Our customers are small workshops, schools and home makers who engrave and mill wood, plastics and aluminium.
We want a desktop CNC router engraver, with a removable rotary unit that makes it five-axis and a control box to stand beside it.

1. Work area 300 x 200 mm, with at least 80 mm of vertical travel. The bed carries work of up to 10 kg.
2. It takes cutters with a 3.175 mm shank, and gives at least 300 W at 10,000 rpm or more. It must withstand 50 N of cutting force.
3. In light engraving, at about 5 N on the cutter, lines and depth should hold within 0.1 mm.
4. Straight moves reach at least 2 m/min.
5. The rotary unit holds small parts of up to 1 kg, turns them without end, and presents their top and all their sides to the cutter under the same 50 N. It goes on and off the bed with hand tools.
6. The bed takes our M6 clamping bolts, in rows 30 mm apart.
7. With its axes moving, the router stays within 500 mm width, 600 mm depth and 550 mm height. The control box stays within 200 x 400 x 100 mm.
8. The whole set weighs no more than 25 kg.
9. It runs from one earthed 230 V outlet with a 750 W power supply, and takes its commands over USB.
10. One stop button takes the power from the cutter and from every axis. All exposed metal around the mains parts is earthed.
11. It works indoors, in chips and dust, for a few hours a day. Wearing parts can be changed with ordinary tools.
12. We expect to sell 500 a year. It is a middle-priced product: cost matters, but it must feel like a metal machine.

# The design

## What the cutter asks of the frame

The 50 N cut is the working load. At bed level it acts 171 mm below the lower X rod, and the X rods are 120 mm apart. The lower rod then takes 50 × 291/120 = 121 N. The moving gantry, with carriage and spindle, is estimated at 9.7 kg. Accelerating it at 1 m/s² adds only 10 N, so stiffness and play matter more than drive force.

## Choices that set the layout

| Choice | Taken | Alternative | Why it loses |
|---|---|---|---|
| Long travel | Gantry moves | Table moves | 300 mm of table plus 300 mm of travel fills the 600 mm depth before any frame |
| Drive | Ball screws | Plain lead screws | Force would do, but about 0.1 mm of backlash spends the whole allowance |
| Guides | 12 mm rods held at their ends | Profile rails | Stiffer, but they need long milled seats and cost more |
| Fourth and fifth axes | Tilting cradle on the bed | Tilting spindle head | Two 0.7 kg motors would ride on a 1.9 kg slide |
| Tilt drive | 4:1 belt | Direct | 0.6 N m running, against 2.0 needed |

## A gantry that clears its own bed

The posts' inner faces are 276 mm apart. X travels 200 mm, Y 300 and Z 100. The carriage's bottom plate and the slide's plates are 80 mm wide in front and narrow to 72 mm beside the posts; at full width they would strike before the end of X.

Each post keeps its 150 mm depth only in a low foot. The foot stops 1 mm below the bed's top, so it passes under the rotary unit, which is wider than the gap between the posts.

The bed is two slotted plates, with eight rows for M6 nuts at 30 mm. Under 100 N at mid-span the moment is 100 × 405/4 = 10,100 N mm. Even a flat 4 mm strip, 120 mm wide, would see only 32 MPa, and 6063-T6 yields at about 170.

## Seats in solid metal

Rods, bushes and bearings sit in bores across the extrusions. An ordinary hollow profile would leave broken rings there, so the end beams, cross members and uprights have sections that are solid on those lines. A beam's rod socket keeps 7 mm of unbroken ring: 150 N/(12 × 7) = 1.8 MPa.

The posts stay hollow. Bonded blocks inside them carry the X rods.

Bushes are a slip fit with retaining compound, and circlips take their thrust. A press fit would squeeze them onto the rods.

## Drive force, axis by axis

All five axis motors are NEMA 23 steppers. X, Y and Z are set to give 0.6 N m at most, and half of that is counted on while running.

| Axis | Needed | Given while running | Peak |
|---|---|---|---|
| X, Y: 5 mm lead | 50 N cut + 10 N to accelerate + about 20 N friction | 339 N | 0.6 × 2π × 0.9/0.005 = 679 N |
| Z: 4 mm lead | 50 N cut + 19 N weight | 424 N | 848 N |
| Tilt | 2.0 N m | 2.3 N m | 1.2 × 4 × 0.95 = 4.6 N m |
| Chuck | 50 N × 31.5 mm = 1.6 N m | 2.3 N m | 4.6 N m |

The tilt figure is 50 N plus 1 kg, acting 34 mm above the axis. X and Y each have a 6200 fixed bearing, a slip fit in its seat, clamped by a retainer. A single 6200 has end play, which adds to the backlash: it has to be measured, and if it takes too much of the 0.1 mm, a preloaded pair must replace it. Z has a small flange bearing, with a circlip for plunge thrust; a stall at 848 N is abuse that needs a test.

Without power the slide needs 1.9 × 9.81 × 0.004/2π = 0.012 N m to hold it. The motor's detent gives about 0.04.

## Spindle and slide

A bought 52 mm, 400 W, 12,000 rpm motor with an ER11 collet is pinched in two slit plates. Each plate carries two bushes. The bush centres are only 30 mm apart in height, so play in them grows about twelve times at the cutter's tip, 180 mm below their middle: 180/15. That is the price of 100 mm of travel in a short carriage, and it stays open: 0.1/12 = 0.008 mm of play spends the whole engraving allowance, so rods and bushes must be matched closer than that, or the plates set farther apart.

## The rotary unit

Two pedestals carry the cradle on journals, each with a thrust bearing preloaded by its own lock nut. The chuck's spindle runs on two needle thrust bearings. Its pulley hangs into a window in the base, and the end screw clears the bed by 1.5 mm as it swings. Four M6 bolts fix the unit in the bed's slots.

## Materials and processes at 500 a year

| Pieces | Material | Process |
|---|---|---|
| Bed plates, beams, posts, cross members, uprights | 6063-T6 | Extruded, sawn, milled or routed, anodised |
| Rod blocks | 6063-T6 | Extruded, sawn, bored, left bare for epoxy |
| Carriage and spindle plates, cradle, its blocks, pedestals, bearing housing | 6061-T6 | Milled from plate |
| Rotary base, side plate | 6061-T6 | Laser-cut; base also drilled, reamed and tapped |
| Rods | Hardened shaft steel | Ground bar, ends turned |
| Journals, chuck spindle | C45 | Turned |
| Spacers | 11SMnPb30 | Turned |
| Bearing retainers | S235 | Laser-cut, tapped |
| Box tray, lid, rear panel | 5052-H32, 1.5 mm | Laser-cut, powder-coated; tray also bent |
| Box front plate | 6061-T6 | Milled, powder-coated |
| Control board | FR4 | Four-layer board |

Only the six extruded sections need dies. The rod block's die serves just 40 m a year, which is its weak point. Motors, screws, bushes, bearings, belts, chuck, chain, supply and switches are bought.

## Power and leads

The supply gives 15.7 A at 48 V. The spindle is limited to 13 A and the converters take 2.5, so 0.2 A is left. The board stands on pillars above the slim supply, which keeps the box short. A filtered fan blows between them.

The stop button drops two relays, one for the axes and one for the spindle. A cable chain on the tie beam carries the carriage's leads. The steppers' leads end in plugs.

## Assembly and service

Bushes go into their members first. The Y drive, rods and rear beam follow, then the bed plates. The carriage is built on the bench and enters between the posts before the right post closes the gantry. The tie beam slides down the posts' slots. Posts have no dowels, so the gantry is squared before tightening. Motors, belts and spindle come off with keys and spanners; changing a bush means opening the gantry or the base and breaking its bond. The Z rods slip into both carriage plates, where an M4 set screw holds each end; pressed in, they and the slide's bushes would need a press. With the top plate off and the Z screw freed from its bearing, the slide lifts off them.

## Check against the brief

| Need | Verdict |
|---|---|
| Travel | Met: 300 x 200 x 100 mm |
| 10 kg on the bed | Met for strength; sag to be tested |
| Cutter | Met: 400 W, 12,000 rpm, ER11 |
| 50 N cut | Met for drive force, and for the X rods' strength: 121 × 276/(4 × 170) = 49 MPa, where such steel yields above 300; accuracy is poor, see below |
| 0.1 mm in engraving | To be tested, and at risk |
| Speed | Met by calculation: 2.5 m/min, 625 rpm at most |
| Rotary unit, 1 kg and 50 N | Missed beyond 38 mm from the tilt axis, 2.3/(50 + 9.8); that is 11 mm above the jaws. The tilt motor must hold 2 N m: 2 × 4 × 0.95/2 = 3.8 N m, against 59.8 × 0.061 = 3.65 for work that stands 34 mm above the jaws; its torque while running and its belt have to be checked |
| Top and sides | Met for parts that stand up to 34 mm above the jaws, missed for taller ones: ±90° tilt and endless turning present every side, but with the top up, work and cutter share 34 mm above the jaws. Where they need more, the user clamps the spindle 30 mm higher in its plates: 34 + 30 = 64 mm, 34 for the work, 25 for the cutter and 5 to lift it clear |
| M6 rows; unit on and off by hand | Met: eight rows at 30 mm, four M6 bolts |
| Router size | Met: about 410 x 531 x 456 mm, moving |
| Box size | Met: about 162 x 351 x 82 mm |
| Mass | Met by estimate: 19.5 kg, up to 21.5 with all cables |
| 230 V, 750 W, USB | Met as drawn: 13 + 2.5 = 15.5 A of 15.7; open again with the stronger tilt motor and its brake |
| Stop, earthing | Met in the circuit; stop to be tested |
| Dust, daily hours | To be tested: only lips, wipers and shields, no bellows, and the spindle's brushes wear; their life, and the heat in the control box at full load, have to be worked out |
| Service | Met, though the bushes are slow to change. The bearings pressed onto the X and Y screws and the chuck's spindle would need a press or a puller, so those screws, with their retainers and bearings on, and the chuck's spindle, with its bearing on, are sold as spares, the Y nut apart on a sleeve |
| Price; metal feel | Not costed, which must be done before release; the whole frame is aluminium and steel |

The rods are the softest part. Under 50 N at bed level the X rods alone let the cutter move 0.2 mm if their ends are fully held, and 0.8 mm if they are free; at 5 N it is a tenth of that. The gantry's weight bends the Y rods by 0.08 to 0.31 mm at mid-travel, and a rod by half as much again when the carriage stands over it. Skimming a sacrificial board removes most of that error. If engraving still fails its test, the X and Y rods must be 16 mm: they bend (12/16)⁴ = 0.32 times as much, but need larger bushes, 7 mm longer, new dies for the posts, their rod blocks, the cross members and the uprights, and a slightly wider and longer frame to keep the travel.

With the unit on the bed, only 34 mm remains between the jaws and the raised collet nut, for work and cutter together, unless the spindle is clamped higher. The controller still needs a limit that keeps the posts behind the unit. Tilt and chuck are zeroed by hand, and a loaded cradle swings over when power goes. That can trap a hand: the tilt motor needs a brake that grips without power. Its room and its current, with 0.2 A left, have to be worked out.

The model that follows doesn't have the stronger tilt motor and its brake yet, and its release waits for them. Do your parts stand at most 34 mm above the jaws, or do you want more room there?

design.py (build123d, millimetres) builds the pieces and their assembly, and ends with product, the parts list, where each made piece names the folder of its shop programs. Its other words: bodies: what moves as one, the first standing still; joins: how the copies of a body hold; joints: a tree, each at 0 in the pose drawn; loops: pins that close a linkage; couples: gears, screws, belts and cables; followers: pushed along until they touch; cables: drawn only; order: each copy with the way it comes from, and how far; show: about six seconds of the product at work; beside: lies by the product; limp: a chain's hinge; carries: the load of its use; yearly: how many are made in a year; spec: the ratings, loads, sizes and flows of such a product; drives: what moves each axis; tools: tool points with their payload; unit: two parts of one bought reducer or screw. Part 1 of 4:

FILE: design.py
"""Desktop five-axis CNC router, 300 x 200 mm: moving gantry, control box and tilting rotary unit."""

import math

from build123d import *


# ---------------------------------------------------------------- sizes

LEAD_IN = 0.5  # chamfer at the mouth of each seat
CLEAR = {2: 2.4, 2.5: 2.9, 3: 3.4, 4: 4.5, 5: 5.5, 6: 6.6}  # clearance holes
PITCH = {2: 0.4, 2.5: 0.45, 3: 0.5, 4: 0.7, 5: 0.8, 6: 1, 10: 1.5}  # coarse threads
CAP_HEAD = {2: (3.8, 1.5), 2.5: (4.5, 2), 3: (5.5, 2.5), 4: (7, 3), 5: (8.5, 4), 6: (10, 5)}  # head, key

# Profiles. Each slot is half an outline: along the face, below the face. The 8 mm slots take M6 slot nuts.
SLOT_PITCH = 30
FLAT_T = 15
FLAT_SLOT = [(4, 0), (4, 2), (10, 2), (10, 3.6), (2.6, 11)]
FLAT_END_SLOT = [(4, 0), (4, 2), (5.5, 2), (5.5, 8.1), (2.6, 11)]
FLAT_SLOT_DEPTH = FLAT_SLOT[-1][1]
FLAT_PORT, FLAT_WALL = 5, 2
EDGE_SLOT = [(3.3, 0), (3.3, 2), (5.3, 2), (5.3, 7.5)]
EDGE_LIP = EDGE_SLOT[1][1]
BEAM_SLOT, BEAM_GROOVE = [*FLAT_END_SLOT[:3], (5.5, 7)], [(4, 0), (4, 3)]  # shallow, so that the end beams' seats lie in solid metal
POST_T, POST_W = 30, 150
POST_SLOT = [(4.1, 0), (4.1, 2.2), (8.2, 2.2), (8.2, 5), (4.2, 9)]
POST_LIP, POST_SLOT_DEPTH = POST_SLOT[1][1], POST_SLOT[-1][1]
POST_HOLLOW = [(9.3, 4.1), (4.6, 8.8), (4.6, 12.8)]
POST_CORE, POST_CORNER_HOLE = 6.8, 3.4
MEMBER_T, MEMBER_W = 20, 40
MEMBER_SLOT = [(3.1, 0), (3.1, 1.8), (5.5, 1.8), (5.5, 3.2), (4.3, 4.4)]
MEMBER_GROOVE = [(3.1, 0), (3.1, 3)]  # in the broad faces; behind them the members are solid for their seats
CROSS_TAP, UPRIGHT_TAP = (16, 19), (11.5, 13)  # depths of thread and core hole in their ends, short of the bushes' seats
MEMBER_SWITCH_TAP = (4.4, 5.2)  # the same for a limit switch, short of the groove
DIE_RADIUS = 0.5

# Standard parts
MOTOR_S, MOTOR_L, MOTOR_FLANGE = 56.4, 56, 5  # NEMA 23
MOTOR_HOLES, MOTOR_PILOT, MOTOR_SHAFT, MOTOR_SHAFT_L = 47.14, 38.1, 8, 21
MOTOR_LEADS = 48  # leads leave this far behind the flange
SHAFT_FLAT = 3.5
PILOT_SEAT, PILOT_DEPTH = 38.2, 2
POST_PILOT_DEPTH = 2.5  # right through the lips of the post's slot
ROD_D, ROD_SOCKET, ROD_TAP = 12, 12.02, 18
BUSH_D, BUSH_L, BUSH_GROOVE, BUSH_SPAN = 21, 30, 20, 20.4  # LM12UU
BUSH_SEAT = BUSH_D + 0.02  # a slip fit for an LM12UU
PRESS = 0.03  # interference of a push-on plug or receptacle
SHAFT_PRESS, SHAFT_SLIP = 0.01, 0.01  # a shaft is this much over, or under, its bearing's bore
BEARING_D, BEARING_BORE, BEARING_W = 30, 10, 9  # 6200
BEARING_PROUD = 0.2  # the X and Y screws' fixed bearings stand out of their seats, so that the retainers clamp their outer rings
FIXED_SEAT, FIXED_SEAT_DEPTH = BEARING_D + 0.01, BEARING_W - BEARING_PROUD  # a slip fit, so that the screws come out by hand
THIN_D, THIN_W = 19, 5  # 6800
NEEDLE_D, NEEDLE_BORE, NEEDLE_W, NEEDLE_WASHER = 35, 20, 4, 1  # AXK 2035 between two AS 2035
DOWEL_FIT, DOWEL_ROOM = 0.02, 0.5  # an ISO 2338 pin is this tight in one piece and this free in the other; room over its end
THRUST_W = 9  # 51100
NUT_D, NUT_L, NUT_FLANGE, NUT_PCD = 28, 42, 10, 38  # ball nut 1605
Z_NUT_D, Z_NUT_L, Z_NUT_FLANGE = 24, 28, 6  # compact ball nut SFK1204
Z_NUT_HOLES = [(16 * math.sin(math.radians(a)), 16 * math.cos(math.radians(a))) for a in (30, 150, 210, 330)]
XY_SCREW_D, XY_LEAD, Z_SCREW_D, Z_LEAD = 16, 5, 12, 4
FLANGE_BEARING_HOLES, FLANGE_BEARING_HOLE, FLANGE_BEARING_T, FLANGE_BEARING_H = 37, 5, 4.5, 13  # KFL08
FLANGE_INSERT_L = 12
SWITCH_HOLES, SWITCH_T, SWITCH_TAG_PITCH = 9.5, 6.4, 8  # limit switch
SWITCH_PIVOT, SWITCH_LEGS, SWITCH_LIFT, SWITCH_KINK = (-7.5, 7.7), (18, 17), 10, 15
# Each striker meets the lever's tip, beyond the end of the case. At the axis's metal stop it stands SWITCH_GAP from the switch's holes,
# with the lever not yet flat. The switch trips 2 before that stop, and 1 beyond the range.
SWITCH_REACH, SWITCH_GAP = 26, 12.5

# Drive trains
COUPLING_D, COUPLING_L, COUPLING_GAP, COUPLING_HUB = 20, 30, 3, 10  # jaw coupling with clamping hubs
COUPLING_SCREW, SPIDER_CORE, SPIDER_LEG = (6.8, 3, 5), 11.2, 4.4
COUPLING_END = COUPLING_GAP + COUPLING_L
COUPLING_HOLE = 25
RETAINER_T, RETAINER_HOLE, RETAINER_R, RETAINER_EAR = 3, 24, 17, 4.5
RETAINER_REACH = SLOT_PITCH / 2 * math.sqrt(2)
RELIEF_D, RELIEF_DEPTH = 20, 12.4  # room for a journal's end and its circlip
CIRCLIP = {8: (7.6, 0.8), 10: (9.6, 1)}  # DIN 471: groove and thickness, by the journal
WASHER_T = 3  # DIN 7349, across a slot
HEAD_SEAT, HEAD_SINK = 7.5, 11  # counterbore for an M4 head in a slot

# Base
BED_L, BED_PLATE_W = 435, 120
BEAM_L, BEAM_H = 266, 60
BED_TOP = BEAM_H + FLAT_T
BED_SCREWS_FRONT, BED_SCREWS_REAR = (30, 90), (60, 90)
NOTCH_X, NOTCH_W, NOTCH_H, NOTCH_R = 74, 42, 6.5, 6
Y_ROD_X, Y_Z, Y_SOCKET = 110, BEAM_H / 2, 10
Y_ROD_L = BED_L - 2 * (FLAT_T - Y_SOCKET)
Y_SCREW_L = BED_L - COUPLING_END - FLAT_T
Y_RANGE = (-258, 42)  # metal stops: the nut on the retainer at -259.8, the bushes on the rear beam at 45, where Y homes

# Gantry
POST_X = 138
POST_Y, POST_Z, POST_H, FOOT_H = 285, 10, 376, 64
POST_CORNER = 5  # radius at the foot
POST_FRONT, POST_REAR = POST_Y + POST_W / 2, POST_Y + POST_W
CROSS_Y = (POST_Y + SLOT_PITCH / 2, POST_FRONT)
X_Y, X_Z, X_ROD_Z = POST_REAR - SLOT_PITCH, 306, 60
X_SOCKET, ROD_BLOCK_L, ROD_BLOCK_LEAD_IN, GLUE_LINE = 12, 20, 0.4, 0.2  # each end of an X rod sits in a block, in the middle of the post's hollow
X_PILOT = (POST_T - X_SOCKET) / 2  # from the post's inner face to that block
X_ROD_L = 2 * (POST_X + X_PILOT + X_SOCKET)
NUT_POCKET, NUT_POCKET_R, NUT_POCKET_DEPTH = (44, 52), 8, 14
HOUSING_D, HOUSING_H, HOUSING_FLANGE = 34, 11.8, 2.8  # holds the X screw's fixed bearing, behind the nut's pocket
HOUSING_PLAY, HOUSING_HOLE = 0.4, HOUSING_D + 1  # its flange floats in the pocket until it is in line with the nut; its boss stands free
X_SCREW_L = 2 * POST_X + POST_T - COUPLING_END + NUT_POCKET_DEPTH
TIE_Z, TIE_L = 206, 2 * (POST_X + POST_T)
TIE_TOP = TIE_Z + BEAM_H
X_RANGE = (-101, 99)  # metal stops: the bushes on the posts, at 102 either way
CHAIN_W, CHAIN_H, CHAIN_PITCH = 24, 15, 20
CHAIN_CHEEK, CHAIN_EYE, CHAIN_PIN, CHAIN_PLAY, CHAIN_BAR = 1.9, 5, 4, 0.2, 6
CHAIN_BEND = 42  # the most that one link turns on the next: a radius of 28
CHAIN_X, CHAIN_Y, CHAIN_FIXED = 157, POST_REAR + 14, 3  # its fixed end, and the links that are screwed down there
CHAIN_BENDS = [1.5 + 2.45 * k for k in range(12)]  # the rolling links as they stand
CHAIN_SCREW = (CHAIN_PITCH / 2, CHAIN_Y - POST_REAR - FLAT_T / 2)  # in a fixed link, over the tie beam's edge slot
SHOULDER_D, SHOULDER_L = 5, 10  # the screw that the chain's end turns on

# Carriage and slide
PLATE_T, PLATE_W, PLATE_R = 12, 80, 4
PLATE_NARROW = 72  # the rear corners are relieved to pass the posts over that stroke
UPRIGHT_X, UPRIGHT_L = 21, 164
Z_Y, Z_ROD_X, Z_SOCKET = 358, 24, 6
Z_ROD_SCREW, Z_ROD_VENT = 3.5, 3  # the Z rods have no end screws: a set screw holds them, this far inside each socket's mouth, and each socket is vented
PLATE_FRONT, PLATE_REAR = -29, 70  # from the Z screw
UPRIGHT_SCREWS = [(sx * UPRIGHT_X, X_Y - Z_Y + sy * MEMBER_T / 2) for sx in (-1, 1) for sy in (-1, 1)]
BOTTOM_Z, TOP_Z = X_Z - UPRIGHT_L / 2 - PLATE_T, X_Z + UPRIGHT_L / 2
Z_ROD_L = UPRIGHT_L + 2 * Z_SOCKET - 0.1
Z_BEARING_SINK, Z_BEARING_POCKET, Z_CIRCLIP_HOLE = 6, (49, 28), 16  # the flange bearing lies below the slide's way
Z_SPACER_L = 15  # under the nut's flange: the nut clears that bearing at the bottom of the stroke
Z_SCREW_L = UPRIGHT_L + PLATE_T + Z_BEARING_SINK - COUPLING_END - FLANGE_BEARING_H
SLIDE_TOP, SLIDE_H = 370, BUSH_L + BUSH_SPAN
SLIDE_FRONT, SLIDE_REAR = -123, 19
SPINDLE_AHEAD, SPINDLE_D, SPINDLE_SEAT = 89, 52, 52.04
SPINDLE_Y = Z_Y - SPINDLE_AHEAD
SLIT, PINCH_X = 1.5, -32.5
PINCH_SLOT, PINCH_SLOT_Y, PINCH_RELIEF, PINCH_DEPTH = (8.3, 6.6), -69.2, 3.2, 10.7  # holds an M5 nut by its flats, level with its screw
CAN_L, CAP_D, CAP_H = 125, 56, 26
CHUCK_DROP, NOSE_DROP = 141, 186  # top of the collet chuck and face of its nut, below the slide's top
SWITCH_LAND = (2.5 - MEMBER_T / 2, -MOTOR_HOLES / 2 - SWITCH_REACH)  # on a member's edge: a motor bolt strikes the X and Y levers
Z_SWITCH_DROP = SWITCH_GAP - (BUSH_L - BUSH_SPAN) / 2  # below the slide's top: the top plate strikes the Z lever
STRIP_Y = -10
CHAIN_TAP, STRIP_TAP, SWITCH_TAP = 10, 7, 4.4  # depths of thread
Z_RANGE = (-90, 10)  # metal stops: the bushes on the plates, at -90.8 and 13.2. At -90 the collet nut is 19 above the bed, and a 38 mm cutter reaches it

# Rotary unit, from the middle of its base
ROTARY_AT = (-400, 440, 0)
ROTARY_L, ROTARY_W, ROTARY_T = 260, 96, 8
ROTARY_BOLTS = (5 * SLOT_PITCH, 80)  # these match the bed's slots
WINDOW_L, WINDOW_W, WINDOW_R = 170, 54, 35
SHELF_X, SHELF_Y = 64, -116
A_Z = 58
PEDESTAL_X, PEDESTAL_T, PEDESTAL_W, PEDESTAL_TOP = 101, 28, 44, 27
PEDESTAL_FOOT, PEDESTAL_SCREWS, PEDESTAL_PINCH = (92, 13), 68, 19.5
PEDESTAL_WALL = 5  # behind the thrust bearing
SIDE_T, SIDE_SCREWS = 5, [(-14, -22), (14, -22)]
BLOCK_T, BLOCK_W, BLOCK_TOP, BLOCK_FOOT, BLOCK_SCREWS, BLOCK_PINCH = 15, 26, 14, (60, 7), 44, 9
BLOCK_X = PEDESTAL_X - THRUST_W - BLOCK_T
CRADLE_DROP, CRADLE_T, CRADLE_W, CRADLE_R = 20, 12, 62, 40
C_X = -29
NEEDLE_SEAT, NEEDLE_SINK = NEEDLE_D + 0.2, (2.5, 3.5)  # a thrust bearing in the cradle's top and one in its underside
THIN_DROP, THIN_FLOAT, THIN_LEDGE, THIN_SHOULDER = 8, 0.4, 17, 12.4  # the 6800 between them is tight on the spindle and floats in its seat
C_PULLEY_DROP = CRADLE_T - NEEDLE_SINK[1] + NEEDLE_W
BLOCK_DOWEL, PEDESTAL_DOWEL = (3, 10, 20), (4, 12, 40)  # diameter, length and distance of a pair
DOWEL_SLOT = (1, 0.04)  # the room that the pedestal's second dowel has along its slot, and across it
BELT_PITCH, BELT_W, BIG_TEETH, SMALL_TEETH = 3, 9, 60, 15  # HTD 3M
A_BELT_TEETH, A_CENTRES, C_BELT_TEETH, C_CENTRES = 98, 88.12, 88, 72.54
A_MOTOR_DROP = 18.5
A_MOTOR_Y = -math.sqrt(A_CENTRES**2 - A_MOTOR_DROP**2)
TENSION = 3  # length of the motors' slots
PULLEY_HUB, PULLEY_FLANGE, PULLEY_FACE = 7.5, 1.2, 10.3
PULLEY_L = PULLEY_HUB + 2 * PULLEY_FLANGE + PULLEY_FACE
SPACER_D, SPACER_BORE, SPACER_L = 16, 10.2, 3
JOURNAL_D, JOURNAL_HEAD, JOURNAL_FLAT = 10, (14, 3), 4.5
JOURNAL_R = (JOURNAL_D - SHAFT_SLIP) / 2  # the rings slide on, so that the lock nut can take up their play
JOURNAL_PLAIN = BLOCK_T + THRUST_W + PEDESTAL_T
JOURNAL_DRIVEN = JOURNAL_PLAIN + 2 * SPACER_L + PULLEY_L
JOURNAL_THREAD, JOURNAL_RELIEF = 15, (3.9, -2.5, 0.5)  # the relief: radius, from and to
CENTRE_HOLE = (1.27, 2.2)  # radius and depth
COLLAR_D, COLLAR_H, NOSE_D, NOSE_L = 34, 4, 14, 16  # M14 x 1 nose for a K02-63 chuck
END_TAP, END_GAP, END_WASHER = 10, 0.3, 1  # the screw that preloads the chuck's bearings
CHUCK_D, CHUCK_H = 63, 30
A_RANGE = (-90, 90)
BAR_D, BAR_L, BAR_TIP = 10, 80, 5  # the chuck's tommy bars

# Control box, from the middle of the front plate's back at bench level
BOX_AT = (260, 42, 0)
SHEET, BEND_R = 1.5, 1.5
BOX_W, BOX_L, BOX_Z, BOX_H = 132, 310, 4, 73.5
BOX_FLOOR, BOX_TOP = BOX_Z + SHEET, BOX_Z + BOX_H
FRONT_W, FRONT_H, FRONT_R = 144, 82, 5
FRONT_POCKET, FRONT_SKIN = (92, 56), 3
TAB_X, TAB_Z, TAB_W, TAB_REACH, TAB_RELIEF = 56, 41, 16, 18, (1.5, 4)
CLINCH_HOLE, STUD_HOLE, TAG_WASHER, TAG_NUT = 6.4, 4, 0.5, 5
ROCKER_X, ROCKER_HOLE, ROCKER_L, ROCKER_TAGS = -20, 20.2, 16, (-6, 6)
PILLAR_X, PILLAR_Y = 56.5, (24, 114, 296)
PILLAR_L, BOARD_T, BOARD_R, BOARD_HOLE = 52, 2, 2, 4.3
BOARD_Z, BOARD_W, BOARD_Y = BOX_FLOOR + PILLAR_L, 126, (108, 308.5)
SOCKET_W, SOCKET_H, SOCKET_D, SOCKET_PITCH = 22.3, 8.6, 10, 5.08  # 5.08 plug-in terminals; D from pins to mouth
PLUG_H, PLUG_NOSE = 15, 8.2
MOUTH_INSET, MOUTH_PROUD = 2, 0.5  # side sockets end behind the walls, so that the board drops in; rear ones pass through their panel
MOUTH_X = BOX_W / 2 - MOUTH_INSET
SIDE_SOCKETS, REAR_SOCKETS = (199, 262), (-37.5, -12.5, 12.5, 37.5)
USB_Y, USB_W, USB_H, USB_D = 132, 12, 11, 15  # USB type B
TERMINAL_X, TERMINAL_Y = (26, -26), 115  # supply and spindle terminals on the board
HEADERS = {"probe": (38, 130), "stop": (41, 116), "speed": (-48, 130), "run": (-48, 142), "fan": (52, 232)}
HEADER_PITCH = {"probe": 2, "stop": 2.5, "speed": 2.5, "run": 2.5, "fan": 2.5}  # JST PH for the probe, XA for the stop button, XH for the rest
DRIVER_BACK, SINK_S, SINK_H = 17, 14, 6  # each stepper driver stands this far behind its socket, over a heat sink
FAN_WAY, FAN_WAY_D = (56, 282), 6  # the fan's wires pass the board here
POT_TAG_PITCH = 5  # speed potentiometer
RIGHT_HOLES = {"probe": (38, 60, 9.7), "stop": (38, 30, 12.2)}  # y, z, diameter
LEFT_HOLES = {"minus": (36, 60, 8.2), "plus": (63, 60, 8.2), "run": (94, 60, ROCKER_HOLE), "speed": (50, 30, 7.2)}
SPARE_HOLES = [(62, 65, 3), (62, 57, 2), (152, 12, 3), (232, 12, 3), *[(12, z, 6) for z in (35, 50, 65)]]  # in the right wall
SUPPLY_SIZE, SUPPLY_Y, SUPPLY_SCREWS, SUPPLY_STEP = (100, 237, 41), 166.5, (60, 180), (14, 18)
FAN_S, FAN_T, FAN_Z, FAN_HOLES, FAN_OPENING = 40, 20, 30, 32, 36
GUARD_S, GUARD_T, FILTER_D, FILTER_T = 42, 5, 38, 3.5
GLAND_X, GLAND_Z, GLAND_HOLE = 34, 46, 12.2  # the fuse holder mirrors it
GLAND_PITCH, GLAND_NUT_S, GLAND_NUT_H = 1.5, 17, 5  # M12 x 1.5 to EN 60423, and its lock nut
EARTH_AT, FRONT_EARTH, REAR_EARTH, LID_EARTH, EARTH_TAP = (36, 18), (55, -23), (28, 16), (-2, 50), 7.5
FOOT_X, FOOT_Y = 42.5, (36, 296)
VENT_L, VENT_W, VENT_PITCH, VENTS, VENT_Y = 36, 3, 8, 7, 26  # in the floor
OUTLET_X, OUTLET_Z, OUTLET_L = (52.5, 57, 61.5), 67.5, 14  # in the rear panel, above the board

# Earth tags, for 0.75 mm2 wire
RING_TERMINAL_HOLE = 4.3  # hole in the ring
RING_TERMINAL_B = 8  # ring's outer diameter
RING_TERMINAL_T = 0.75  # ring thickness
RING_TERMINAL_F = 7  # from the stud's axis to the sleeve
RING_TERMINAL_H = 10  # sleeve length
RING_TERMINAL_BARREL = 3.3  # barrel's outer diameter; its bore is BARREL - 2 T
RING_TERMINAL_BARRELL = 4.8  # barrel length
RING_TERMINAL_SLEEVE = 4.3  # sleeve diameter before crimping

UP, DOWN, RIGHT, LEFT, BACK, FORE = (0, 0, 1), (0, 0, -1), (1, 0, 0), (-1, 0, 0), (0, 1, 0), (0, -1, 0)
ABOVE, BELOW = (Align.CENTER, Align.CENTER, Align.MIN), (Align.CENTER, Align.CENTER, Align.MAX)
SIDES = (-1, 1)


# ---------------------------------------------------------------- features


def at(point, z=UP, x=None):
    """A place whose z axis points along z."""
    return Plane(origin=point, z_dir=z, x_dir=x or (UP if abs(z[0]) > 0.9 else RIGHT)).location


def corners(a, b):
    return [(sx * a / 2, sy * b / 2) for sx in SIDES for sy in SIDES]


def hole(d, depth):
    Cylinder(d / 2, depth, align=BELOW, mode=Mode.SUBTRACT)


def seat(d, depth):
    """A bore with its lead-in."""
    hole(d, depth)
    Cone(d / 2 - 0.1, d / 2 + LEAD_IN, LEAD_IN + 0.1, align=BELOW, mode=Mode.SUBTRACT)


def tapped(d, depth, core=None):
    """A blind thread, drilled three pitches deeper unless the core hole's depth is given."""
    hole(d, depth)
    hole(d - PITCH[d], core or depth + 3 * PITCH[d])


def turned(*profile, mode=Mode.ADD):
    """Revolves an outline of (radius, z) about z."""
    with BuildSketch(Plane.XZ) as outline:
        Polygon(*profile, align=None)
    revolve(outline.sketch, Axis.Z, mode=mode)


def hexagon(across, z0, z1, mode=Mode.ADD):
    with BuildSketch(Plane.XY.offset(z0)) as outline:
        RegularPolygon(across / 2, 6, major_radius=False)
    extrude(outline.sketch, amount=z1 - z0, mode=mode)


def flat(distance, z0, z1):
    """A flat on the +x side of a shaft."""
    with Locations((distance, 0, z0)):
        Box(5, 20, z1 - z0, align=(Align.MIN, Align.CENTER, Align.MIN), mode=Mode.SUBTRACT)


# ---------------------------------------------------------------- profiles


def slot(origin, inward, half, other=None):
    """A T-slot's outline, from its mouth at origin."""
    (x, y), (ix, iy) = origin, inward
    points = [(half[0][0], -1), *half[1:], *[(-u, d) for u, d in [(half[0][0], -1), *(other or half)[1:]][::-1]]]
    return [(x + u * iy + d * ix, y - u * ix + d * iy) for u, d in points]


def sharp_corners(sketch):
    """The corners between two straight edges."""
    ends = [tuple(round(c, 3) for c in v) for e in sketch.edges().filter_by(GeomType.LINE) for v in e.vertices()]
    return [v for v in sketch.vertices() if ends.count(tuple(round(c, 3) for c in v)) == 2]


def flat_edges(width):
    """One edge slotted, the other closed."""
    Polygon(*slot((FLAT_T / 2, width), (0, -1), EDGE_SLOT), align=None, mode=Mode.SUBTRACT)
    with Locations((FLAT_WALL, FLAT_WALL)):
        Rectangle(FLAT_T - 2 * FLAT_WALL, EDGE_SLOT[-1][1] - FLAT_WALL, align=Align.MIN, mode=Mode.SUBTRACT)
    if width == BEAM_H:  # centre line for marking out
        with Locations((0, width / 2)):
            Circle(0.35, mode=Mode.SUBTRACT)


def flat_section(width):
    """The 15 mm series: slots on both faces in turn."""
    count = round(width / SLOT_PITCH)
    with BuildSketch() as section:
        Rectangle(FLAT_T, width, align=Align.MIN)
        for k in range(count):
            low, high = (FLAT_END_SLOT if k == 0 else FLAT_SLOT), (FLAT_END_SLOT if k == count - 1 else FLAT_SLOT)
            Polygon(*slot((0, (k + 0.5) * SLOT_PITCH), (1, 0), low, high), align=None, mode=Mode.SUBTRACT)
        for k in range(1, count):
            Polygon(*slot((FLAT_T, k * SLOT_PITCH), (-1, 0), FLAT_SLOT), align=None, mode=Mode.SUBTRACT)
            with Locations((FLAT_WALL + FLAT_PORT / 2, k * SLOT_PITCH)):
                Circle(FLAT_PORT / 2, mode=Mode.SUBTRACT)
        flat_edges(width)
        fillet([v for v in sharp_corners(section.sketch) if abs(v.X - FLAT_T + FLAT_SLOT_DEPTH) > 0.01], DIE_RADIUS)
    return section.sketch


def beam_section():
    """The end beams' heavy 15 x 60: solid along the line of the rods and the screw."""
    with BuildSketch() as section:
        Rectangle(FLAT_T, BEAM_H, align=Align.MIN)
        for s in SIDES:
            Polygon(*slot((0, Y_Z + s * SLOT_PITCH / 2), (1, 0), BEAM_SLOT), align=None, mode=Mode.SUBTRACT)
        Polygon(*slot((FLAT_T, Y_Z), (-1, 0), BEAM_GROOVE), align=None, mode=Mode.SUBTRACT)
        fillet([v for v in sharp_corners(section) if 0 < v.Y < BEAM_H], DIE_RADIUS)
        flat_edges(BEAM_H)
    return section.sketch


def cell_section(cell, cells, half_slot, hollow, core, corner_hole=0):
    """A row of square cells along y: a slot in each free face, a core in each cell, a hollow between cells."""
    length = cell * cells
    centres = [(k + 0.5) * cell - length / 2 for k in range(cells)]
    quarter = [(v, u) for u, v in hollow]
    ring = [*quarter, *[(x, -y) for x, y in quarter[::-1]]]
    with BuildSketch() as void:
        Polygon(*ring, *[(-x, y) for x, y in ring[::-1]], align=None)
        fillet(void.vertices(), cell / 12)
    with BuildSketch() as section:
        RectangleRounded(cell, length, cell / 15)
        for s in SIDES:
            Polygon(*slot((0, s * length / 2), (0, -s), half_slot), align=None, mode=Mode.SUBTRACT)
            for y in centres:
                Polygon(*slot((s * cell / 2, y), (-s, 0), half_slot), align=None, mode=Mode.SUBTRACT)
        fillet(sharp_corners(section.sketch), DIE_RADIUS)
        with Locations(*[(0, y + cell / 2) for y in centres[:-1]]):
            add(void.sketch, mode=Mode.SUBTRACT)
        with Locations(*[(0, y) for y in centres]):
            Circle(core / 2, mode=Mode.SUBTRACT)
        if corner_hole:
            with Locations(*corners(cell - 2 * corner_hole - 0.4, length - 2 * corner_hole - 0.4)):
                Circle(corner_hole / 2, mode=Mode.SUBTRACT)
    return section.sketch


def post_section():
    return cell_section(POST_T, POST_W // POST_T, POST_SLOT, POST_HOLLOW, POST_CORE, POST_CORNER_HOLE)


def member_section():
    """A solid 20 x 40: a slot in each narrow face, two grooves in each broad one."""
    with BuildSketch() as section:
        RectangleRounded(MEMBER_T, MEMBER_W, MEMBER_T / 15)
        for s in SIDES:
            Polygon(*slot((0, s * MEMBER_W / 2), (0, -s), MEMBER_SLOT), align=None, mode=Mode.SUBTRACT)
        for x, y in corners(MEMBER_T, MEMBER_T):
            Polygon(*slot((x, y), (-x / abs(x), 0), MEMBER_GROOVE), align=None, mode=Mode.SUBTRACT)
        fillet(sharp_corners(section), DIE_RADIUS)
    return section.sketch


def rod_block_section():
    """Fills a post's hollow from the outer wall, at -x, to the mouth of the rod's socket."""
    (wide, shoulder), face = POST_HOLLOW[0], X_SOCKET / 2
    half = [(x, y - GLUE_LINE) for x, y in [*[(-v, u) for u, v in POST_HOLLOW[::-1]], (shoulder, wide), (face, wide + shoulder - face)]]
    with BuildSketch() as section:
        Polygon(*[(x, -y) for x, y in half], *half[::-1], align=None)
        fillet(section.vertices().filter_by(lambda v: v.X < face - 0.01), POST_T / 12)
        fillet(sharp_corners(section), DIE_RADIUS)
    return section.sketch


def flat_bar(width, length):
    """A length of the 15 mm series along x, its show face on y = 0."""
    extrude(Plane.YZ * flat_section(width), amount=length / 2, dir=RIGHT, both=True)


# ---------------------------------------------------------------- base


def bed_holes(side):
    end = (BED_L - FLAT_T) / 2
    return [(-side * end, BED_PLATE_W - x) for x in BED_SCREWS_FRONT] + [(side * end, BED_PLATE_W - x) for x in BED_SCREWS_REAR]


def bed_plate(side):
    with BuildPart() as plate:
        flat_bar(BED_PLATE_W, BED_L)
        with Locations(*[at((x, 0, z), FORE) for x, z in bed_holes(side)]):
            hole(CLEAR[6], FLAT_T)
    return plate.part


def make_left_bed_plate():
    return bed_plate(-1)


def make_right_bed_plate():
    return bed_plate(1)


def end_beam():
    extrude(Plane.YZ * beam_section(), amount=BEAM_L / 2, dir=RIGHT, both=True)
    with BuildSketch(Plane.XZ) as notches:
        with Locations(*[(s * NOTCH_X, 0) for s in SIDES]):
            RectangleRounded(NOTCH_W, 2 * NOTCH_H, NOTCH_R)
    extrude(notches.sketch, amount=FLAT_T, dir=BACK, mode=Mode.SUBTRACT)
    with Locations(*[at((s * Y_ROD_X, FLAT_T, Y_Z), BACK) for s in SIDES]):
        seat(ROD_SOCKET, Y_SOCKET)
        hole(CLEAR[6], FLAT_T)


def make_front_beam():
    with BuildPart() as beam:
        end_beam()
        with Locations(at((0, FLAT_T, Y_Z), BACK)):  # seat of the Y screw's fixed bearing
            seat(FIXED_SEAT, FIXED_SEAT_DEPTH)
            hole(RETAINER_HOLE, RELIEF_DEPTH)
        with Locations(*[at((s * SLOT_PITCH / 2, 0, Y_Z + s * SLOT_PITCH / 2), FORE) for s in SIDES]):  # retainer screws, sunk in the slots
            hole(HEAD_SEAT, HEAD_SINK)
            hole(CLEAR[4], FLAT_T)
    return beam.part


def make_rear_beam():
    with BuildPart() as beam:
        end_beam()
        with Locations(at((0, 0, Y_Z), FORE)):  # NEMA 23 face
            seat(PILOT_SEAT, PILOT_DEPTH)
            hole(COUPLING_HOLE, FLAT_T)
            with Locations(*corners(MOTOR_HOLES, MOTOR_HOLES)):
                hole(CLEAR[4], FLAT_T)
    return beam.part


def rod(length, tapped_ends):
    r = ROD_D / 2
    with BuildPart() as bar:
        turned((0, 0), (r - LEAD_IN, 0), (r, LEAD_IN), (r, length - LEAD_IN), (r - LEAD_IN, length), (0, length))
        if tapped_ends:
            with Locations(at((0, 0, length)), at((0, 0, 0), DOWN)):
                tapped(6, ROD_TAP)
    return bar.part


def make_y_rod():
    return rod(Y_ROD_L, True)


def make_x_rod():
    return rod(X_ROD_L, True)


def make_z_rod():
    return rod(Z_ROD_L, False)


def oval(r, reach, ear):
    """A two-bolt flange's outline along x."""
    a = math.acos((r - ear) / reach)
    c, s = math.cos(a), math.sin(a)
    with BuildSketch() as outline:
        with BuildLine():
            upper = [RadiusArc((0, r), (r * c, r * s), r), Line((r * c, r * s), (reach + ear * c, ear * s)),
                     RadiusArc((reach + ear * c, ear * s), (reach + ear, 0), ear)]
            mirror(upper, Plane.XZ)
            mirror(about=Plane.YZ)
        make_face()
    return outline.sketch


def make_bearing_retainer():
    outline = oval(RETAINER_R, RETAINER_REACH, RETAINER_EAR)
    with BuildPart() as retainer:
        extrude(outline, amount=RETAINER_T, dir=UP)
        Hole(RETAINER_HOLE / 2)
        with Locations(*[(s * RETAINER_REACH, 0) for s in SIDES]):
            Hole(4 / 2)
    return retainer.part


# ---------------------------------------------------------------- gantry


def post_point(y, z):
    """A point of the gantry in a post's own y and z."""
    return y - POST_FRONT, z - POST_Z


FOOT_HOLES = [post_point(y, Y_Z + s * MEMBER_T / 2) for y in CROSS_Y for s in SIDES]
POST_ROD_HOLES = [post_point(X_Y, X_Z + s * X_ROD_Z) for s in SIDES]
POST_SCREW_HOLE = post_point(X_Y, X_Z)
POST_POCKET_DEPTH = NUT_POCKET_DEPTH + BEARING_PROUD + HOUSING_FLANGE
HOUSING_SCREWS = [(s * SLOT_PITCH / 2, s * SLOT_PITCH / 2) for s in SIDES]


def post(side):
    """The profile's front half is cut away above the foot."""
    extrude(post_section(), amount=POST_H, dir=UP)
    with BuildSketch(Plane.YZ) as waste, Locations((0, FOOT_H)):
        RectangleRounded(POST_W, POST_H, POST_CORNER, align=(Align.MAX, Align.MIN))
    extrude(waste.sketch, amount=POST_T, both=True, mode=Mode.SUBTRACT)
    with Locations(*[at((-side * POST_T / 2, y, z), (-side, 0, 0)) for y, z in FOOT_HOLES + POST_ROD_HOLES]):
        hole(CLEAR[6], POST_T)
    with Locations(*[at((-side * POST_T / 2, y, z), (-side, 0, 0)) for y, z in POST_ROD_HOLES]):
        seat(ROD_SOCKET, X_PILOT)


def make_left_post():
    y, z = POST_SCREW_HOLE
    with BuildPart() as left:
        post(-1)
        with BuildSketch(Plane.YZ.offset(POST_T / 2)):  # the ball nut's flange enters here at the end of the stroke
            with Locations((y, z)):
                RectangleRounded(*NUT_POCKET, NUT_POCKET_R)
        extrude(amount=-POST_POCKET_DEPTH, mode=Mode.SUBTRACT)
        with Locations(at((POST_T / 2 - NUT_POCKET_DEPTH, y, z), RIGHT)):  # room for the bearing housing's boss
            hole(HOUSING_HOLE, RELIEF_DEPTH)
        with Locations(*[at((POST_T / 2, y + u, z + v), RIGHT) for u, v in HOUSING_SCREWS]):
            hole(CLEAR[4], POST_T)
    return left.part


def make_right_post():
    with BuildPart() as right:
        post(1)
        with Locations(at((POST_T / 2, *POST_SCREW_HOLE), RIGHT)):  # NEMA 23 face
            seat(PILOT_SEAT, POST_PILOT_DEPTH)
            hole(COUPLING_HOLE, POST_T)
            with Locations(*corners(MOTOR_HOLES, MOTOR_HOLES)):
                hole(CLEAR[4], POST_T)
    return right.part


def make_rod_block():
    section = rod_block_section()
    with BuildPart() as block:
        extrude(section, amount=ROD_BLOCK_L / 2, dir=UP, both=True)
        chamfer(block.edges().group_by(Axis.Z)[0], ROD_BLOCK_LEAD_IN)
        with Locations(at((X_SOCKET / 2, 0, 0), RIGHT)):
            seat(ROD_SOCKET, X_SOCKET)
            hole(CLEAR[6], POST_T)
    return block.part


def housing_outline():
    with BuildSketch() as outline:
        RectangleRounded(NUT_POCKET[1] - HOUSING_PLAY, NUT_POCKET[0] - HOUSING_PLAY, NUT_POCKET_R)
    return outline.sketch


def make_bearing_housing():
    outline = housing_outline()
    with BuildPart() as housing:
        extrude(outline, amount=HOUSING_FLANGE, dir=UP)
        Cylinder(HOUSING_D / 2, HOUSING_H, align=ABOVE)
        with Locations(at((0, 0, 0), DOWN)):  # seat for a 6200; its shoulder meets the outer ring only
            seat(FIXED_SEAT, FIXED_SEAT_DEPTH)
            hole(RETAINER_HOLE, HOUSING_H)
        with Locations(*HOUSING_SCREWS):
            Hole(CLEAR[4] / 2)
    return housing.part


TIE_HOLES = [(s * (POST_X + POST_T / 2), (k + 0.5) * SLOT_PITCH) for s in SIDES for k in range(2)]


def make_tie_beam():
    with BuildPart() as beam:
        flat_bar(BEAM_H, TIE_L)
        with Locations(*[at((x, 0, z), FORE) for x, z in TIE_HOLES]):
            hole(CLEAR[6], FLAT_T)
    return beam.part


def member(length, rods, tap):
    """A 20 x 40 profile along z that carries two bushes and a ball nut, all along x."""
    with BuildPart() as bar:
        extrude(member_section(), amount=length / 2, dir=UP, both=True)
        with Locations(*[at((MEMBER_T / 2, 0, s * rods), RIGHT) for s in SIDES]):
            seat(BUSH_SEAT, MEMBER_T)
        with Locations(at((MEMBER_T / 2, 0, 0), RIGHT)):
            seat(NUT_D + 0.1, MEMBER_T)
            with Locations(*[(s * NUT_PCD / 2, 0) for s in SIDES]):
                hole(5, MEMBER_T)
        with Locations(*[at((0, sy * MEMBER_T / 2, sz * length / 2), (0, 0, sz)) for sy in SIDES for sz in SIDES]):
            tapped(6, *tap)
        with Locations(*[at((SWITCH_LAND[0], MEMBER_W / 2, SWITCH_LAND[1] + s * SWITCH_HOLES / 2), BACK) for s in SIDES]):
            tapped(2, *MEMBER_SWITCH_TAP)  # limit switch
    return bar.part


def make_cross_member():
    return member(2 * POST_X, Y_ROD_X, CROSS_TAP)


# ---------------------------------------------------------------- carriage and slide


def make_upright():
    return member(UPRIGHT_L, X_ROD_Z, UPRIGHT_TAP)


def plate_outline(front, rear, relieved=True):
    """A carriage plate, about the Z screw."""
    half = [(PLATE_W / 2, front), (PLATE_W / 2, 0), (PLATE_NARROW / 2, 5.5), (PLATE_NARROW / 2, rear)] if relieved else [(PLATE_W / 2, front), (PLATE_W / 2, rear)]
    with BuildSketch() as outline:
        Polygon(*half, *[(-x, y) for x, y in half[::-1]], align=None)
        if relieved:
            fillet(outline.vertices().filter_by(lambda v: abs(v.Y - 5.5) < 0.01), 6)
        fillet(outline.vertices().group_by(Axis.Y)[0] + outline.vertices().group_by(Axis.Y)[-1], PLATE_R)
    return outline.sketch


def carriage_plate(outline):
    extrude(outline, amount=PLATE_T, dir=UP)
    with Locations(*[(x, y, PLATE_T) for x, y in UPRIGHT_SCREWS]):
        hole(CLEAR[6], PLATE_T)


def z_rod_threads(z):
    """M4, from the plate's sides into the Z rods' sockets."""
    with Locations(*[at((s * PLATE_W / 2, 0, z), (s, 0, 0)) for s in SIDES]):
        hole(4, PLATE_W / 2 - Z_ROD_X)


def z_bearing_pocket():
    with BuildSketch() as outline:
        SlotOverall(*Z_BEARING_POCKET, rotation=90)
    return outline.sketch


def make_bottom_plate():
    outline, pocket = plate_outline(PLATE_FRONT, PLATE_REAR), z_bearing_pocket()
    with BuildPart() as plate:
        carriage_plate(outline)
        with Locations(*[(s * Z_ROD_X, 0, PLATE_T) for s in SIDES]):
            seat(ROD_SOCKET, Z_SOCKET)
            hole(Z_ROD_VENT, PLATE_T)
        z_rod_threads(PLATE_T - Z_ROD_SCREW)
        extrude(Plane.XY.offset(PLATE_T) * pocket, amount=Z_BEARING_SINK, dir=DOWN, mode=Mode.SUBTRACT)
        with Locations((0, 0, PLATE_T)):
            hole(Z_CIRCLIP_HOLE, PLATE_T)
        with Locations(*[(0, s * FLANGE_BEARING_HOLES / 2, PLATE_T) for s in SIDES]):
            hole(4, PLATE_T)
    return plate.part


def chain_places():
    """Each link's first pin, from the fixed end on, and last the pin on the carriage."""
    places = [at((CHAIN_X, CHAIN_Y, TIE_TOP + CHAIN_H / 2), UP, LEFT)]
    for bend in [0] * (CHAIN_FIXED - 1) + CHAIN_BENDS + [0]:
        places.append(places[-1] * Pos(CHAIN_PITCH, 0, 0) * Rot(0, -bend, 0))
    return places


*CHAIN_LINKS, CHAIN_END = chain_places()
CHAIN_PIVOT = (CHAIN_END.position.X, PLATE_REAR, CHAIN_END.position.Z - TOP_Z)  # in the top plate's rear edge


def make_top_plate():
    outline = plate_outline(PLATE_FRONT, PLATE_REAR, False)
    with BuildPart() as plate:
        carriage_plate(outline)
        with Locations(*[at((s * Z_ROD_X, 0, 0), DOWN) for s in SIDES]):
            seat(ROD_SOCKET, Z_SOCKET)
            hole(Z_ROD_VENT, PLATE_T)
        z_rod_threads(Z_ROD_SCREW)
        with Locations((0, 0, PLATE_T)):  # NEMA 23 face
            seat(PILOT_SEAT, PILOT_DEPTH)
            hole(COUPLING_HOLE, PLATE_T)
            with Locations(*corners(MOTOR_HOLES, MOTOR_HOLES)):
                hole(4, PLATE_T)
        with Locations(at(CHAIN_PIVOT, BACK)):  # end of the cable chain
            tapped(4, CHAIN_TAP)
        with Locations(at((PLATE_W / 2, STRIP_Y, PLATE_T / 2), RIGHT)):  # terminal strip
            tapped(3, STRIP_TAP)
    return plate.part


def pinch_slot():
    with BuildSketch() as outline:
        with Locations((PINCH_X, PINCH_SLOT_Y)):
            RectangleRounded(*PINCH_SLOT, PINCH_RELIEF / 2)
            with Locations((0, (PINCH_RELIEF - PINCH_SLOT[1]) / 2)):  # the cutter's corners lie beside the nut
                SlotCenterToCenter(PINCH_SLOT[0], PINCH_RELIEF)
    return outline.sketch


def make_spindle_plate():
    outline, nut_slot = plate_outline(SLIDE_FRONT, SLIDE_REAR), pinch_slot()
    with BuildPart() as plate:
        extrude(outline, amount=PLATE_T, dir=UP)
        extrude(Plane.XY.offset(PLATE_T) * nut_slot, amount=PINCH_DEPTH, dir=DOWN, mode=Mode.SUBTRACT)
        with Locations((0, -SPINDLE_AHEAD, PLATE_T)):  # seat for a 52 mm spindle
            seat(SPINDLE_SEAT, PLATE_T)
            Box(PLATE_W, SLIT, PLATE_T, align=(Align.MAX, Align.CENTER, Align.MAX), mode=Mode.SUBTRACT)
        with Locations(*[(s * Z_ROD_X, 0, PLATE_T) for s in SIDES]):
            seat(BUSH_SEAT, PLATE_T)
        with Locations((0, 0, PLATE_T)):  # the nut's seat; in the upper plate it clears the coupling
            seat(Z_NUT_D + 0.1, PLATE_T)
            with Locations(*Z_NUT_HOLES):
                hole(3, PLATE_T)
        with Locations(at((PINCH_X, SLIDE_FRONT, PLATE_T / 2), FORE)):
            hole(CLEAR[5], PINCH_SLOT_Y - SLIDE_FRONT)
        with Locations(*[at((s * SWITCH_HOLES / 2, SLIDE_REAR, PLATE_T - Z_SWITCH_DROP), BACK) for s in SIDES]):
            tapped(2, SWITCH_TAP)  # limit switch; a key reaches it between the uprights
    return plate.part


# ---------------------------------------------------------------- rotary unit


def bulged(length, width, radius, corner):
    """A bar along x that widens round the chuck."""
    with BuildSketch() as outline:
        RectangleRounded(length, width, corner)
        with Locations((C_X, 0)):
            Circle(radius)
        fillet(outline.vertices().filter_by(lambda v: abs(v.X - C_X) < radius and abs(abs(v.Y) - width / 2) < 0.01), 10)
    return outline.sketch


def rotary_base_outline():
    x, y = ROTARY_L / 2, ROTARY_W / 2
    with BuildSketch() as outline:
        Polygon((x, y), (-x, y), (-x, -y), (SHELF_X - 46, -y), (SHELF_X, -y - 28), (SHELF_X, SHELF_Y), (x, SHELF_Y), align=None)
        fillet(outline.vertices().filter_by(lambda v: 0 < v.X < x and v.Y > SHELF_Y), 12)
        fillet(sharp_corners(outline.sketch), 3)
    return outline.sketch


PEDESTAL_HOLES = corners(2 * PEDESTAL_X + PEDESTAL_T, PEDESTAL_SCREWS)

BLOCK_HOLES = corners(2 * BLOCK_X + BLOCK_T, BLOCK_SCREWS)
# Dowels put both journals in line with the C axis, and the drive pedestal square on the base. The idle pedestal finds its place on its journal.
BLOCK_PINS = corners(2 * BLOCK_X + BLOCK_T, BLOCK_DOWEL[2])
PEDESTAL_PINS = [(PEDESTAL_X + PEDESTAL_T / 2, s * PEDESTAL_DOWEL[2] / 2) for s in SIDES]


def rotary_window():
    return bulged(WINDOW_L, WINDOW_W, WINDOW_R, 6)


def make_rotary_base():
    outline, window = rotary_base_outline(), rotary_window()
    with BuildPart() as base:
        extrude(outline, amount=ROTARY_T, dir=UP)
        extrude(window, amount=ROTARY_T, dir=UP, mode=Mode.SUBTRACT)
        with Locations(*PEDESTAL_HOLES):
            Hole(6 / 2)
        with Locations(*corners(*ROTARY_BOLTS)):
            Hole(CLEAR[6] / 2)
        with Locations(*PEDESTAL_PINS):
            Hole((PEDESTAL_DOWEL[0] - DOWEL_FIT) / 2)
    return base.part


def tee_outline(width, top, drop, foot, root):
    """A column on a foot, about its bore."""
    half = [(foot[0] / 2, -drop), (foot[0] / 2, foot[1] - drop), (width / 2, foot[1] - drop), (width / 2, top)]
    with BuildSketch() as outline:
        Polygon(*half, *[(-x, y) for x, y in half[::-1]], align=None)
        fillet(outline.vertices().filter_by(lambda v: abs(abs(v.X) - width / 2) < 0.01 and v.Y < 0), root)
        fillet(outline.vertices().group_by(Axis.Y)[-1], 2)
    return outline.sketch


def pedestal_outline():
    return tee_outline(PEDESTAL_W, PEDESTAL_TOP, A_Z - ROTARY_T, PEDESTAL_FOOT, 5.5)


def block_outline():
    return tee_outline(BLOCK_W, BLOCK_TOP, CRADLE_DROP, BLOCK_FOOT, 3.5)


def pinch(width, thickness, height, screw, sunk):
    """A slit up from the bore, and the screw across it."""
    Box(SLIT, 2 * height, thickness, align=(Align.CENTER, Align.MIN, Align.MIN), mode=Mode.SUBTRACT)
    with Locations(at((-width / 2, height, thickness / 2), LEFT)):
        hole(screw, width)
        hole(CLEAR[screw], width / 2)
        if sunk:
            hole(CAP_HEAD[screw][0] + 0.5, sunk)


def dowel_depth(dowel):
    return dowel[1] / 2 + DOWEL_ROOM


def dowel_holes(dowel, underside, thickness, sides=SIDES):
    """Blind slip fits in a foot."""
    d, _, apart = dowel
    with Locations(*[at((s * apart / 2, underside, thickness / 2), FORE) for s in sides]):
        hole(d + DOWEL_FIT, dowel_depth(dowel))


def dowel_slot():
    """One dowel places the drive pedestal. The other only keeps it square, in a slot that points at the first."""
    (d, _, apart), (along, play) = PEDESTAL_DOWEL, DOWEL_SLOT
    with BuildSketch(Plane.XZ.offset(A_Z - ROTARY_T)) as outline:
        with Locations((apart / 2, PEDESTAL_T / 2)):
            SlotCenterToCenter(along, d + play)
    return outline.sketch


def pedestal(side):
    """Its bearing lies in the face on that side of z."""
    outline, pin_slot = pedestal_outline(), dowel_slot()
    face = PEDESTAL_T * (side > 0)
    with BuildPart() as block:
        extrude(outline, amount=PEDESTAL_T, dir=UP)
        with Locations(at((0, 0, face), (0, 0, side))):
            seat(BEARING_D, BEARING_W)
            hole(RELIEF_D, PEDESTAL_T - PEDESTAL_WALL)
            hole(JOURNAL_D + 2, PEDESTAL_T)
        if side > 0:
            with Locations(*[(x, y, face) for x, y in SIDE_SCREWS]):
                tapped(5, 10)
            dowel_holes(PEDESTAL_DOWEL, ROTARY_T - A_Z, PEDESTAL_T, SIDES[:1])
            extrude(pin_slot, amount=dowel_depth(PEDESTAL_DOWEL), dir=BACK, mode=Mode.SUBTRACT)
        pinch(PEDESTAL_W, PEDESTAL_T, PEDESTAL_PINCH, 5, 5)
        with Locations(*[at((s * PEDESTAL_SCREWS / 2, ROTARY_T - A_Z + PEDESTAL_FOOT[1], PEDESTAL_T / 2), BACK) for s in SIDES]):
            hole(CLEAR[6], PEDESTAL_FOOT[1])
    return block.part


def make_idle_pedestal():
    return pedestal(-1)


def make_drive_pedestal():
    return pedestal(1)


def make_cradle_block():
    outline = block_outline()
    with BuildPart() as block:
        extrude(outline, amount=BLOCK_T, dir=UP)
        with Locations(at((0, 0, BLOCK_T)), at((0, 0, 0), DOWN)):
            seat(JOURNAL_D, BLOCK_T)
        pinch(BLOCK_W, BLOCK_T, BLOCK_PINCH, 4, 4)
        dowel_holes(BLOCK_DOWEL, -CRADLE_DROP, BLOCK_T)
        with Locations(*[at((s * BLOCK_SCREWS / 2, BLOCK_FOOT[1] - CRADLE_DROP, BLOCK_T / 2), BACK) for s in SIDES]):
            hole(CLEAR[4], BLOCK_FOOT[1])
    return block.part


def motor_slots(centre):
    """A NEMA 23 face that slides along x, to tighten a belt."""
    with BuildSketch() as slots:
        with Locations(centre):
            SlotCenterToCenter(TENSION, MOTOR_PILOT + 0.5)
            with Locations(*corners(MOTOR_HOLES, MOTOR_HOLES)):
                SlotCenterToCenter(TENSION, CLEAR[4])
    return slots.sketch


def side_plate_outline():
    w, m = PEDESTAL_W / 2 + 2, MOTOR_S / 2 + 2.8
    low, high = -A_MOTOR_DROP - m, -A_MOTOR_DROP + m
    with BuildSketch() as outline:
        Polygon((w, PEDESTAL_TOP), (-w, PEDESTAL_TOP), (A_MOTOR_Y + m, high), (A_MOTOR_Y - m - TENSION / 2, high), (A_MOTOR_Y - m - TENSION / 2, low), (w, low), align=None)
        fillet(outline.vertices(), 6)
    return outline.sketch


def make_side_plate():
    outline, slots = side_plate_outline(), motor_slots((A_MOTOR_Y, -A_MOTOR_DROP))
    with BuildPart() as plate:
        extrude(outline, amount=SIDE_T, dir=UP)
        extrude(slots, amount=SIDE_T, dir=UP, mode=Mode.SUBTRACT)
        Hole(RETAINER_HOLE / 2)  # its rim keeps the bearing in
        with Locations(*SIDE_SCREWS):
            Hole(CLEAR[5] / 2)
    return plate.part


def cradle_outline():
    return bulged(2 * (BLOCK_X + BLOCK_T), CRADLE_W, CRADLE_R, 2)


def make_cradle():
    outline, slots = cradle_outline(), motor_slots((C_X + C_CENTRES, 0))
    with BuildPart() as plate:
        extrude(outline, amount=CRADLE_T, dir=UP)
        extrude(slots, amount=CRADLE_T, dir=UP, mode=Mode.SUBTRACT)
        for z, out, sink in zip((CRADLE_T, 0), (UP, DOWN), NEEDLE_SINK):  # a thrust bearing in each face
            with Locations(at((C_X, 0, z), out)):
                seat(NEEDLE_SEAT, sink)
        with Locations((C_X, 0, CRADLE_T - NEEDLE_SINK[0])):  # the bearing that centres the spindle
            seat(THIN_D, THIN_DROP - NEEDLE_SINK[0])
            hole(THIN_LEDGE, CRADLE_T)
        with Locations(*BLOCK_HOLES):
            Hole(4 / 2)
        with Locations(*BLOCK_PINS):
            Hole((BLOCK_DOWEL[0] - DOWEL_FIT) / 2)
    return plate.part


def journal_profile(plain):
    """Head, shank and M10 end; the thread starts in a relief under the last ring."""
    r, head, end = JOURNAL_R, JOURNAL_HEAD[0] / 2, plain + JOURNAL_THREAD
    root, start, stop = JOURNAL_RELIEF
    return [(0, -JOURNAL_HEAD[1]), (head, -JOURNAL_HEAD[1]), (head, 0), (r, 0), (r, plain + start), (root, plain + start), (root, plain + stop),
            (r, plain + stop), (r, end - 1), (r - 1, end), (CENTRE_HOLE[0], end), (0, end - CENTRE_HOLE[1])]


def make_idle_journal():
    with BuildPart() as journal:
        turned(*journal_profile(JOURNAL_PLAIN))
    return journal.part


JOURNAL_FLAT_Z = JOURNAL_PLAIN + 2 * SPACER_L + PULLEY_HUB / 2
FLAT_L = 6


def make_drive_journal():
    with BuildPart() as journal:
        turned(*journal_profile(JOURNAL_DRIVEN))
        flat(JOURNAL_FLAT, JOURNAL_FLAT_Z - FLAT_L / 2, JOURNAL_FLAT_Z + FLAT_L / 2)
    return journal.part


CHUCK_SPINDLE_END = END_GAP - C_PULLEY_DROP - PULLEY_L


def chuck_spindle_profile():
    """Shank, seat of the 6800, pilot for the upper thrust bearing, collar and nose, about the cradle's top."""
    r, b, pilot, n = JOURNAL_R, (JOURNAL_D + SHAFT_PRESS) / 2, NEEDLE_BORE / 2 - 0.05, NOSE_D / 2
    low, step, under = THIN_FLOAT - THIN_DROP, 0.5 - NEEDLE_SINK[0], NEEDLE_W - NEEDLE_SINK[0]
    return [(0, CHUCK_SPINDLE_END), (r - LEAD_IN, CHUCK_SPINDLE_END), (r, CHUCK_SPINDLE_END + LEAD_IN), (r, low - 1), (b, low), (b, low + THIN_W),
            (THIN_SHOULDER / 2, low + THIN_W), (THIN_SHOULDER / 2, step), (pilot - LEAD_IN, step), (pilot, step + LEAD_IN),
            (pilot, under), (COLLAR_D / 2, under), (COLLAR_D / 2, COLLAR_H), (n - 0.8, COLLAR_H), (n - 0.8, COLLAR_H + 2), (n, COLLAR_H + 2),
            (n, COLLAR_H + NOSE_L - 0.8), (n - 0.8, COLLAR_H + NOSE_L), (0, COLLAR_H + NOSE_L)]


def make_chuck_spindle():
    with BuildPart() as spindle:
        turned(*chuck_spindle_profile())
        flat(JOURNAL_FLAT, CHUCK_SPINDLE_END, CHUCK_SPINDLE_END + PULLEY_HUB)
        with Locations(at((0, 0, CHUCK_SPINDLE_END), DOWN)):
            tapped(5, END_TAP)
    return spindle.part


def make_spacer():
    with BuildPart() as spacer:
        Cylinder(SPACER_D / 2, SPACER_L, align=ABOVE)
        Hole(SPACER_BORE / 2)
    return spacer.part


# ---------------------------------------------------------------- control box

BOARD_TOP = BOARD_Z + BOARD_T
SOCKET_WINDOW = (SOCKET_W + 1, SOCKET_H + 1)
PLUG_WINDOW = (SOCKET_W + 1, PLUG_H + 1)  # the plug's body passes the wall, up to its socket
SUPPLY_HOLES = [(x, SUPPLY_Y + y) for x, y in corners(*SUPPLY_SCREWS)]
PILLARS = [(s * PILLAR_X, y) for y in PILLAR_Y for s in SIDES]
LID_HOLES = PILLARS[:2] + PILLARS[4:]


def wall_openings(side):
    """What a side wall has cut from it, in y and z."""
    with BuildSketch() as openings:
        with Locations(*[(y, BOARD_TOP + PLUG_H / 2) for y in SIDE_SOCKETS]):
            Rectangle(*PLUG_WINDOW)
        for y, z, d in [*RIGHT_HOLES.values(), *SPARE_HOLES] if side > 0 else LEFT_HOLES.values():
            with Locations((y, z)):
                Circle(d / 2)
        if side > 0:
            with Locations((USB_Y, BOARD_TOP + USB_H / 2)):
                Rectangle(USB_W + 1.5, USB_H + 0.6)
    return openings.sketch


def floor_openings():
    with BuildSketch() as openings:
        with Locations(*PILLARS, *SUPPLY_HOLES, EARTH_AT):
            Circle(CLEAR[4] / 2)
        with Locations((0, VENT_Y)), GridLocations(VENT_PITCH, 0, VENTS, 1):  # the air leaves here, once it has passed the supply and the heat sinks
            SlotOverall(VENT_L, VENT_W, rotation=90)
    return openings.sketch


def make_box_tray():
    outer, deep = BEND_R + SHEET, TAB_RELIEF[1]
    walls, floor = {s: wall_openings(s) for s in SIDES}, floor_openings()
    with BuildPart() as tray:
        with BuildSketch(Plane.XZ) as channel:
            with Locations((0, BOX_TOP)):
                RectangleRounded(BOX_W, 2 * BOX_H, outer)
                RectangleRounded(BOX_W - 2 * SHEET, 2 * (BOX_H - SHEET), BEND_R, mode=Mode.SUBTRACT)
                Rectangle(2 * BOX_W, 2 * BOX_H, align=(Align.CENTER, Align.MIN), mode=Mode.SUBTRACT)
        extrude(amount=BOX_L, dir=BACK)
        with Locations((0, 0, TAB_Z), (0, BOX_L, TAB_Z)):  # reliefs beside the four tabs
            Box(2 * BOX_W, 2 * deep, TAB_W + 2 * TAB_RELIEF[0], mode=Mode.SUBTRACT)
        with BuildSketch(Plane.XY.offset(TAB_Z)):  # tabs, bent in from the walls
            with Locations((0, BOX_L / 2)):
                RectangleRounded(BOX_W, BOX_L, outer)
                RectangleRounded(BOX_W - 2 * SHEET, BOX_L - 2 * SHEET, BEND_R, mode=Mode.SUBTRACT)
                Rectangle(BOX_W - 2 * TAB_REACH, 2 * BOX_L, mode=Mode.SUBTRACT)
        extrude(amount=TAB_W / 2, both=True)
        with Locations(*[at((s * TAB_X, 0, TAB_Z), FORE) for s in SIDES]):
            hole(CLINCH_HOLE, BOX_L)
        for s in SIDES:
            extrude(Plane.YZ * walls[s], amount=BOX_W, dir=(s, 0, 0), mode=Mode.SUBTRACT)
        extrude(floor, amount=BOX_FLOOR, dir=UP, mode=Mode.SUBTRACT)
    return tray.part


def lid_outline():
    with BuildSketch() as outline:
        RectangleRounded(BOX_W + 1, BOX_L + SHEET, 1, align=(Align.CENTER, Align.MIN))
        with Locations(*LID_HOLES):
            Circle(CLEAR[4] / 2, mode=Mode.SUBTRACT)
        with Locations(LID_EARTH):  # a flush earth stud
            Circle(STUD_HOLE / 2, mode=Mode.SUBTRACT)
    return outline.sketch


def make_box_lid():
    outline = lid_outline()
    with BuildPart() as lid:
        extrude(outline, amount=SHEET, dir=UP)
    return lid.part
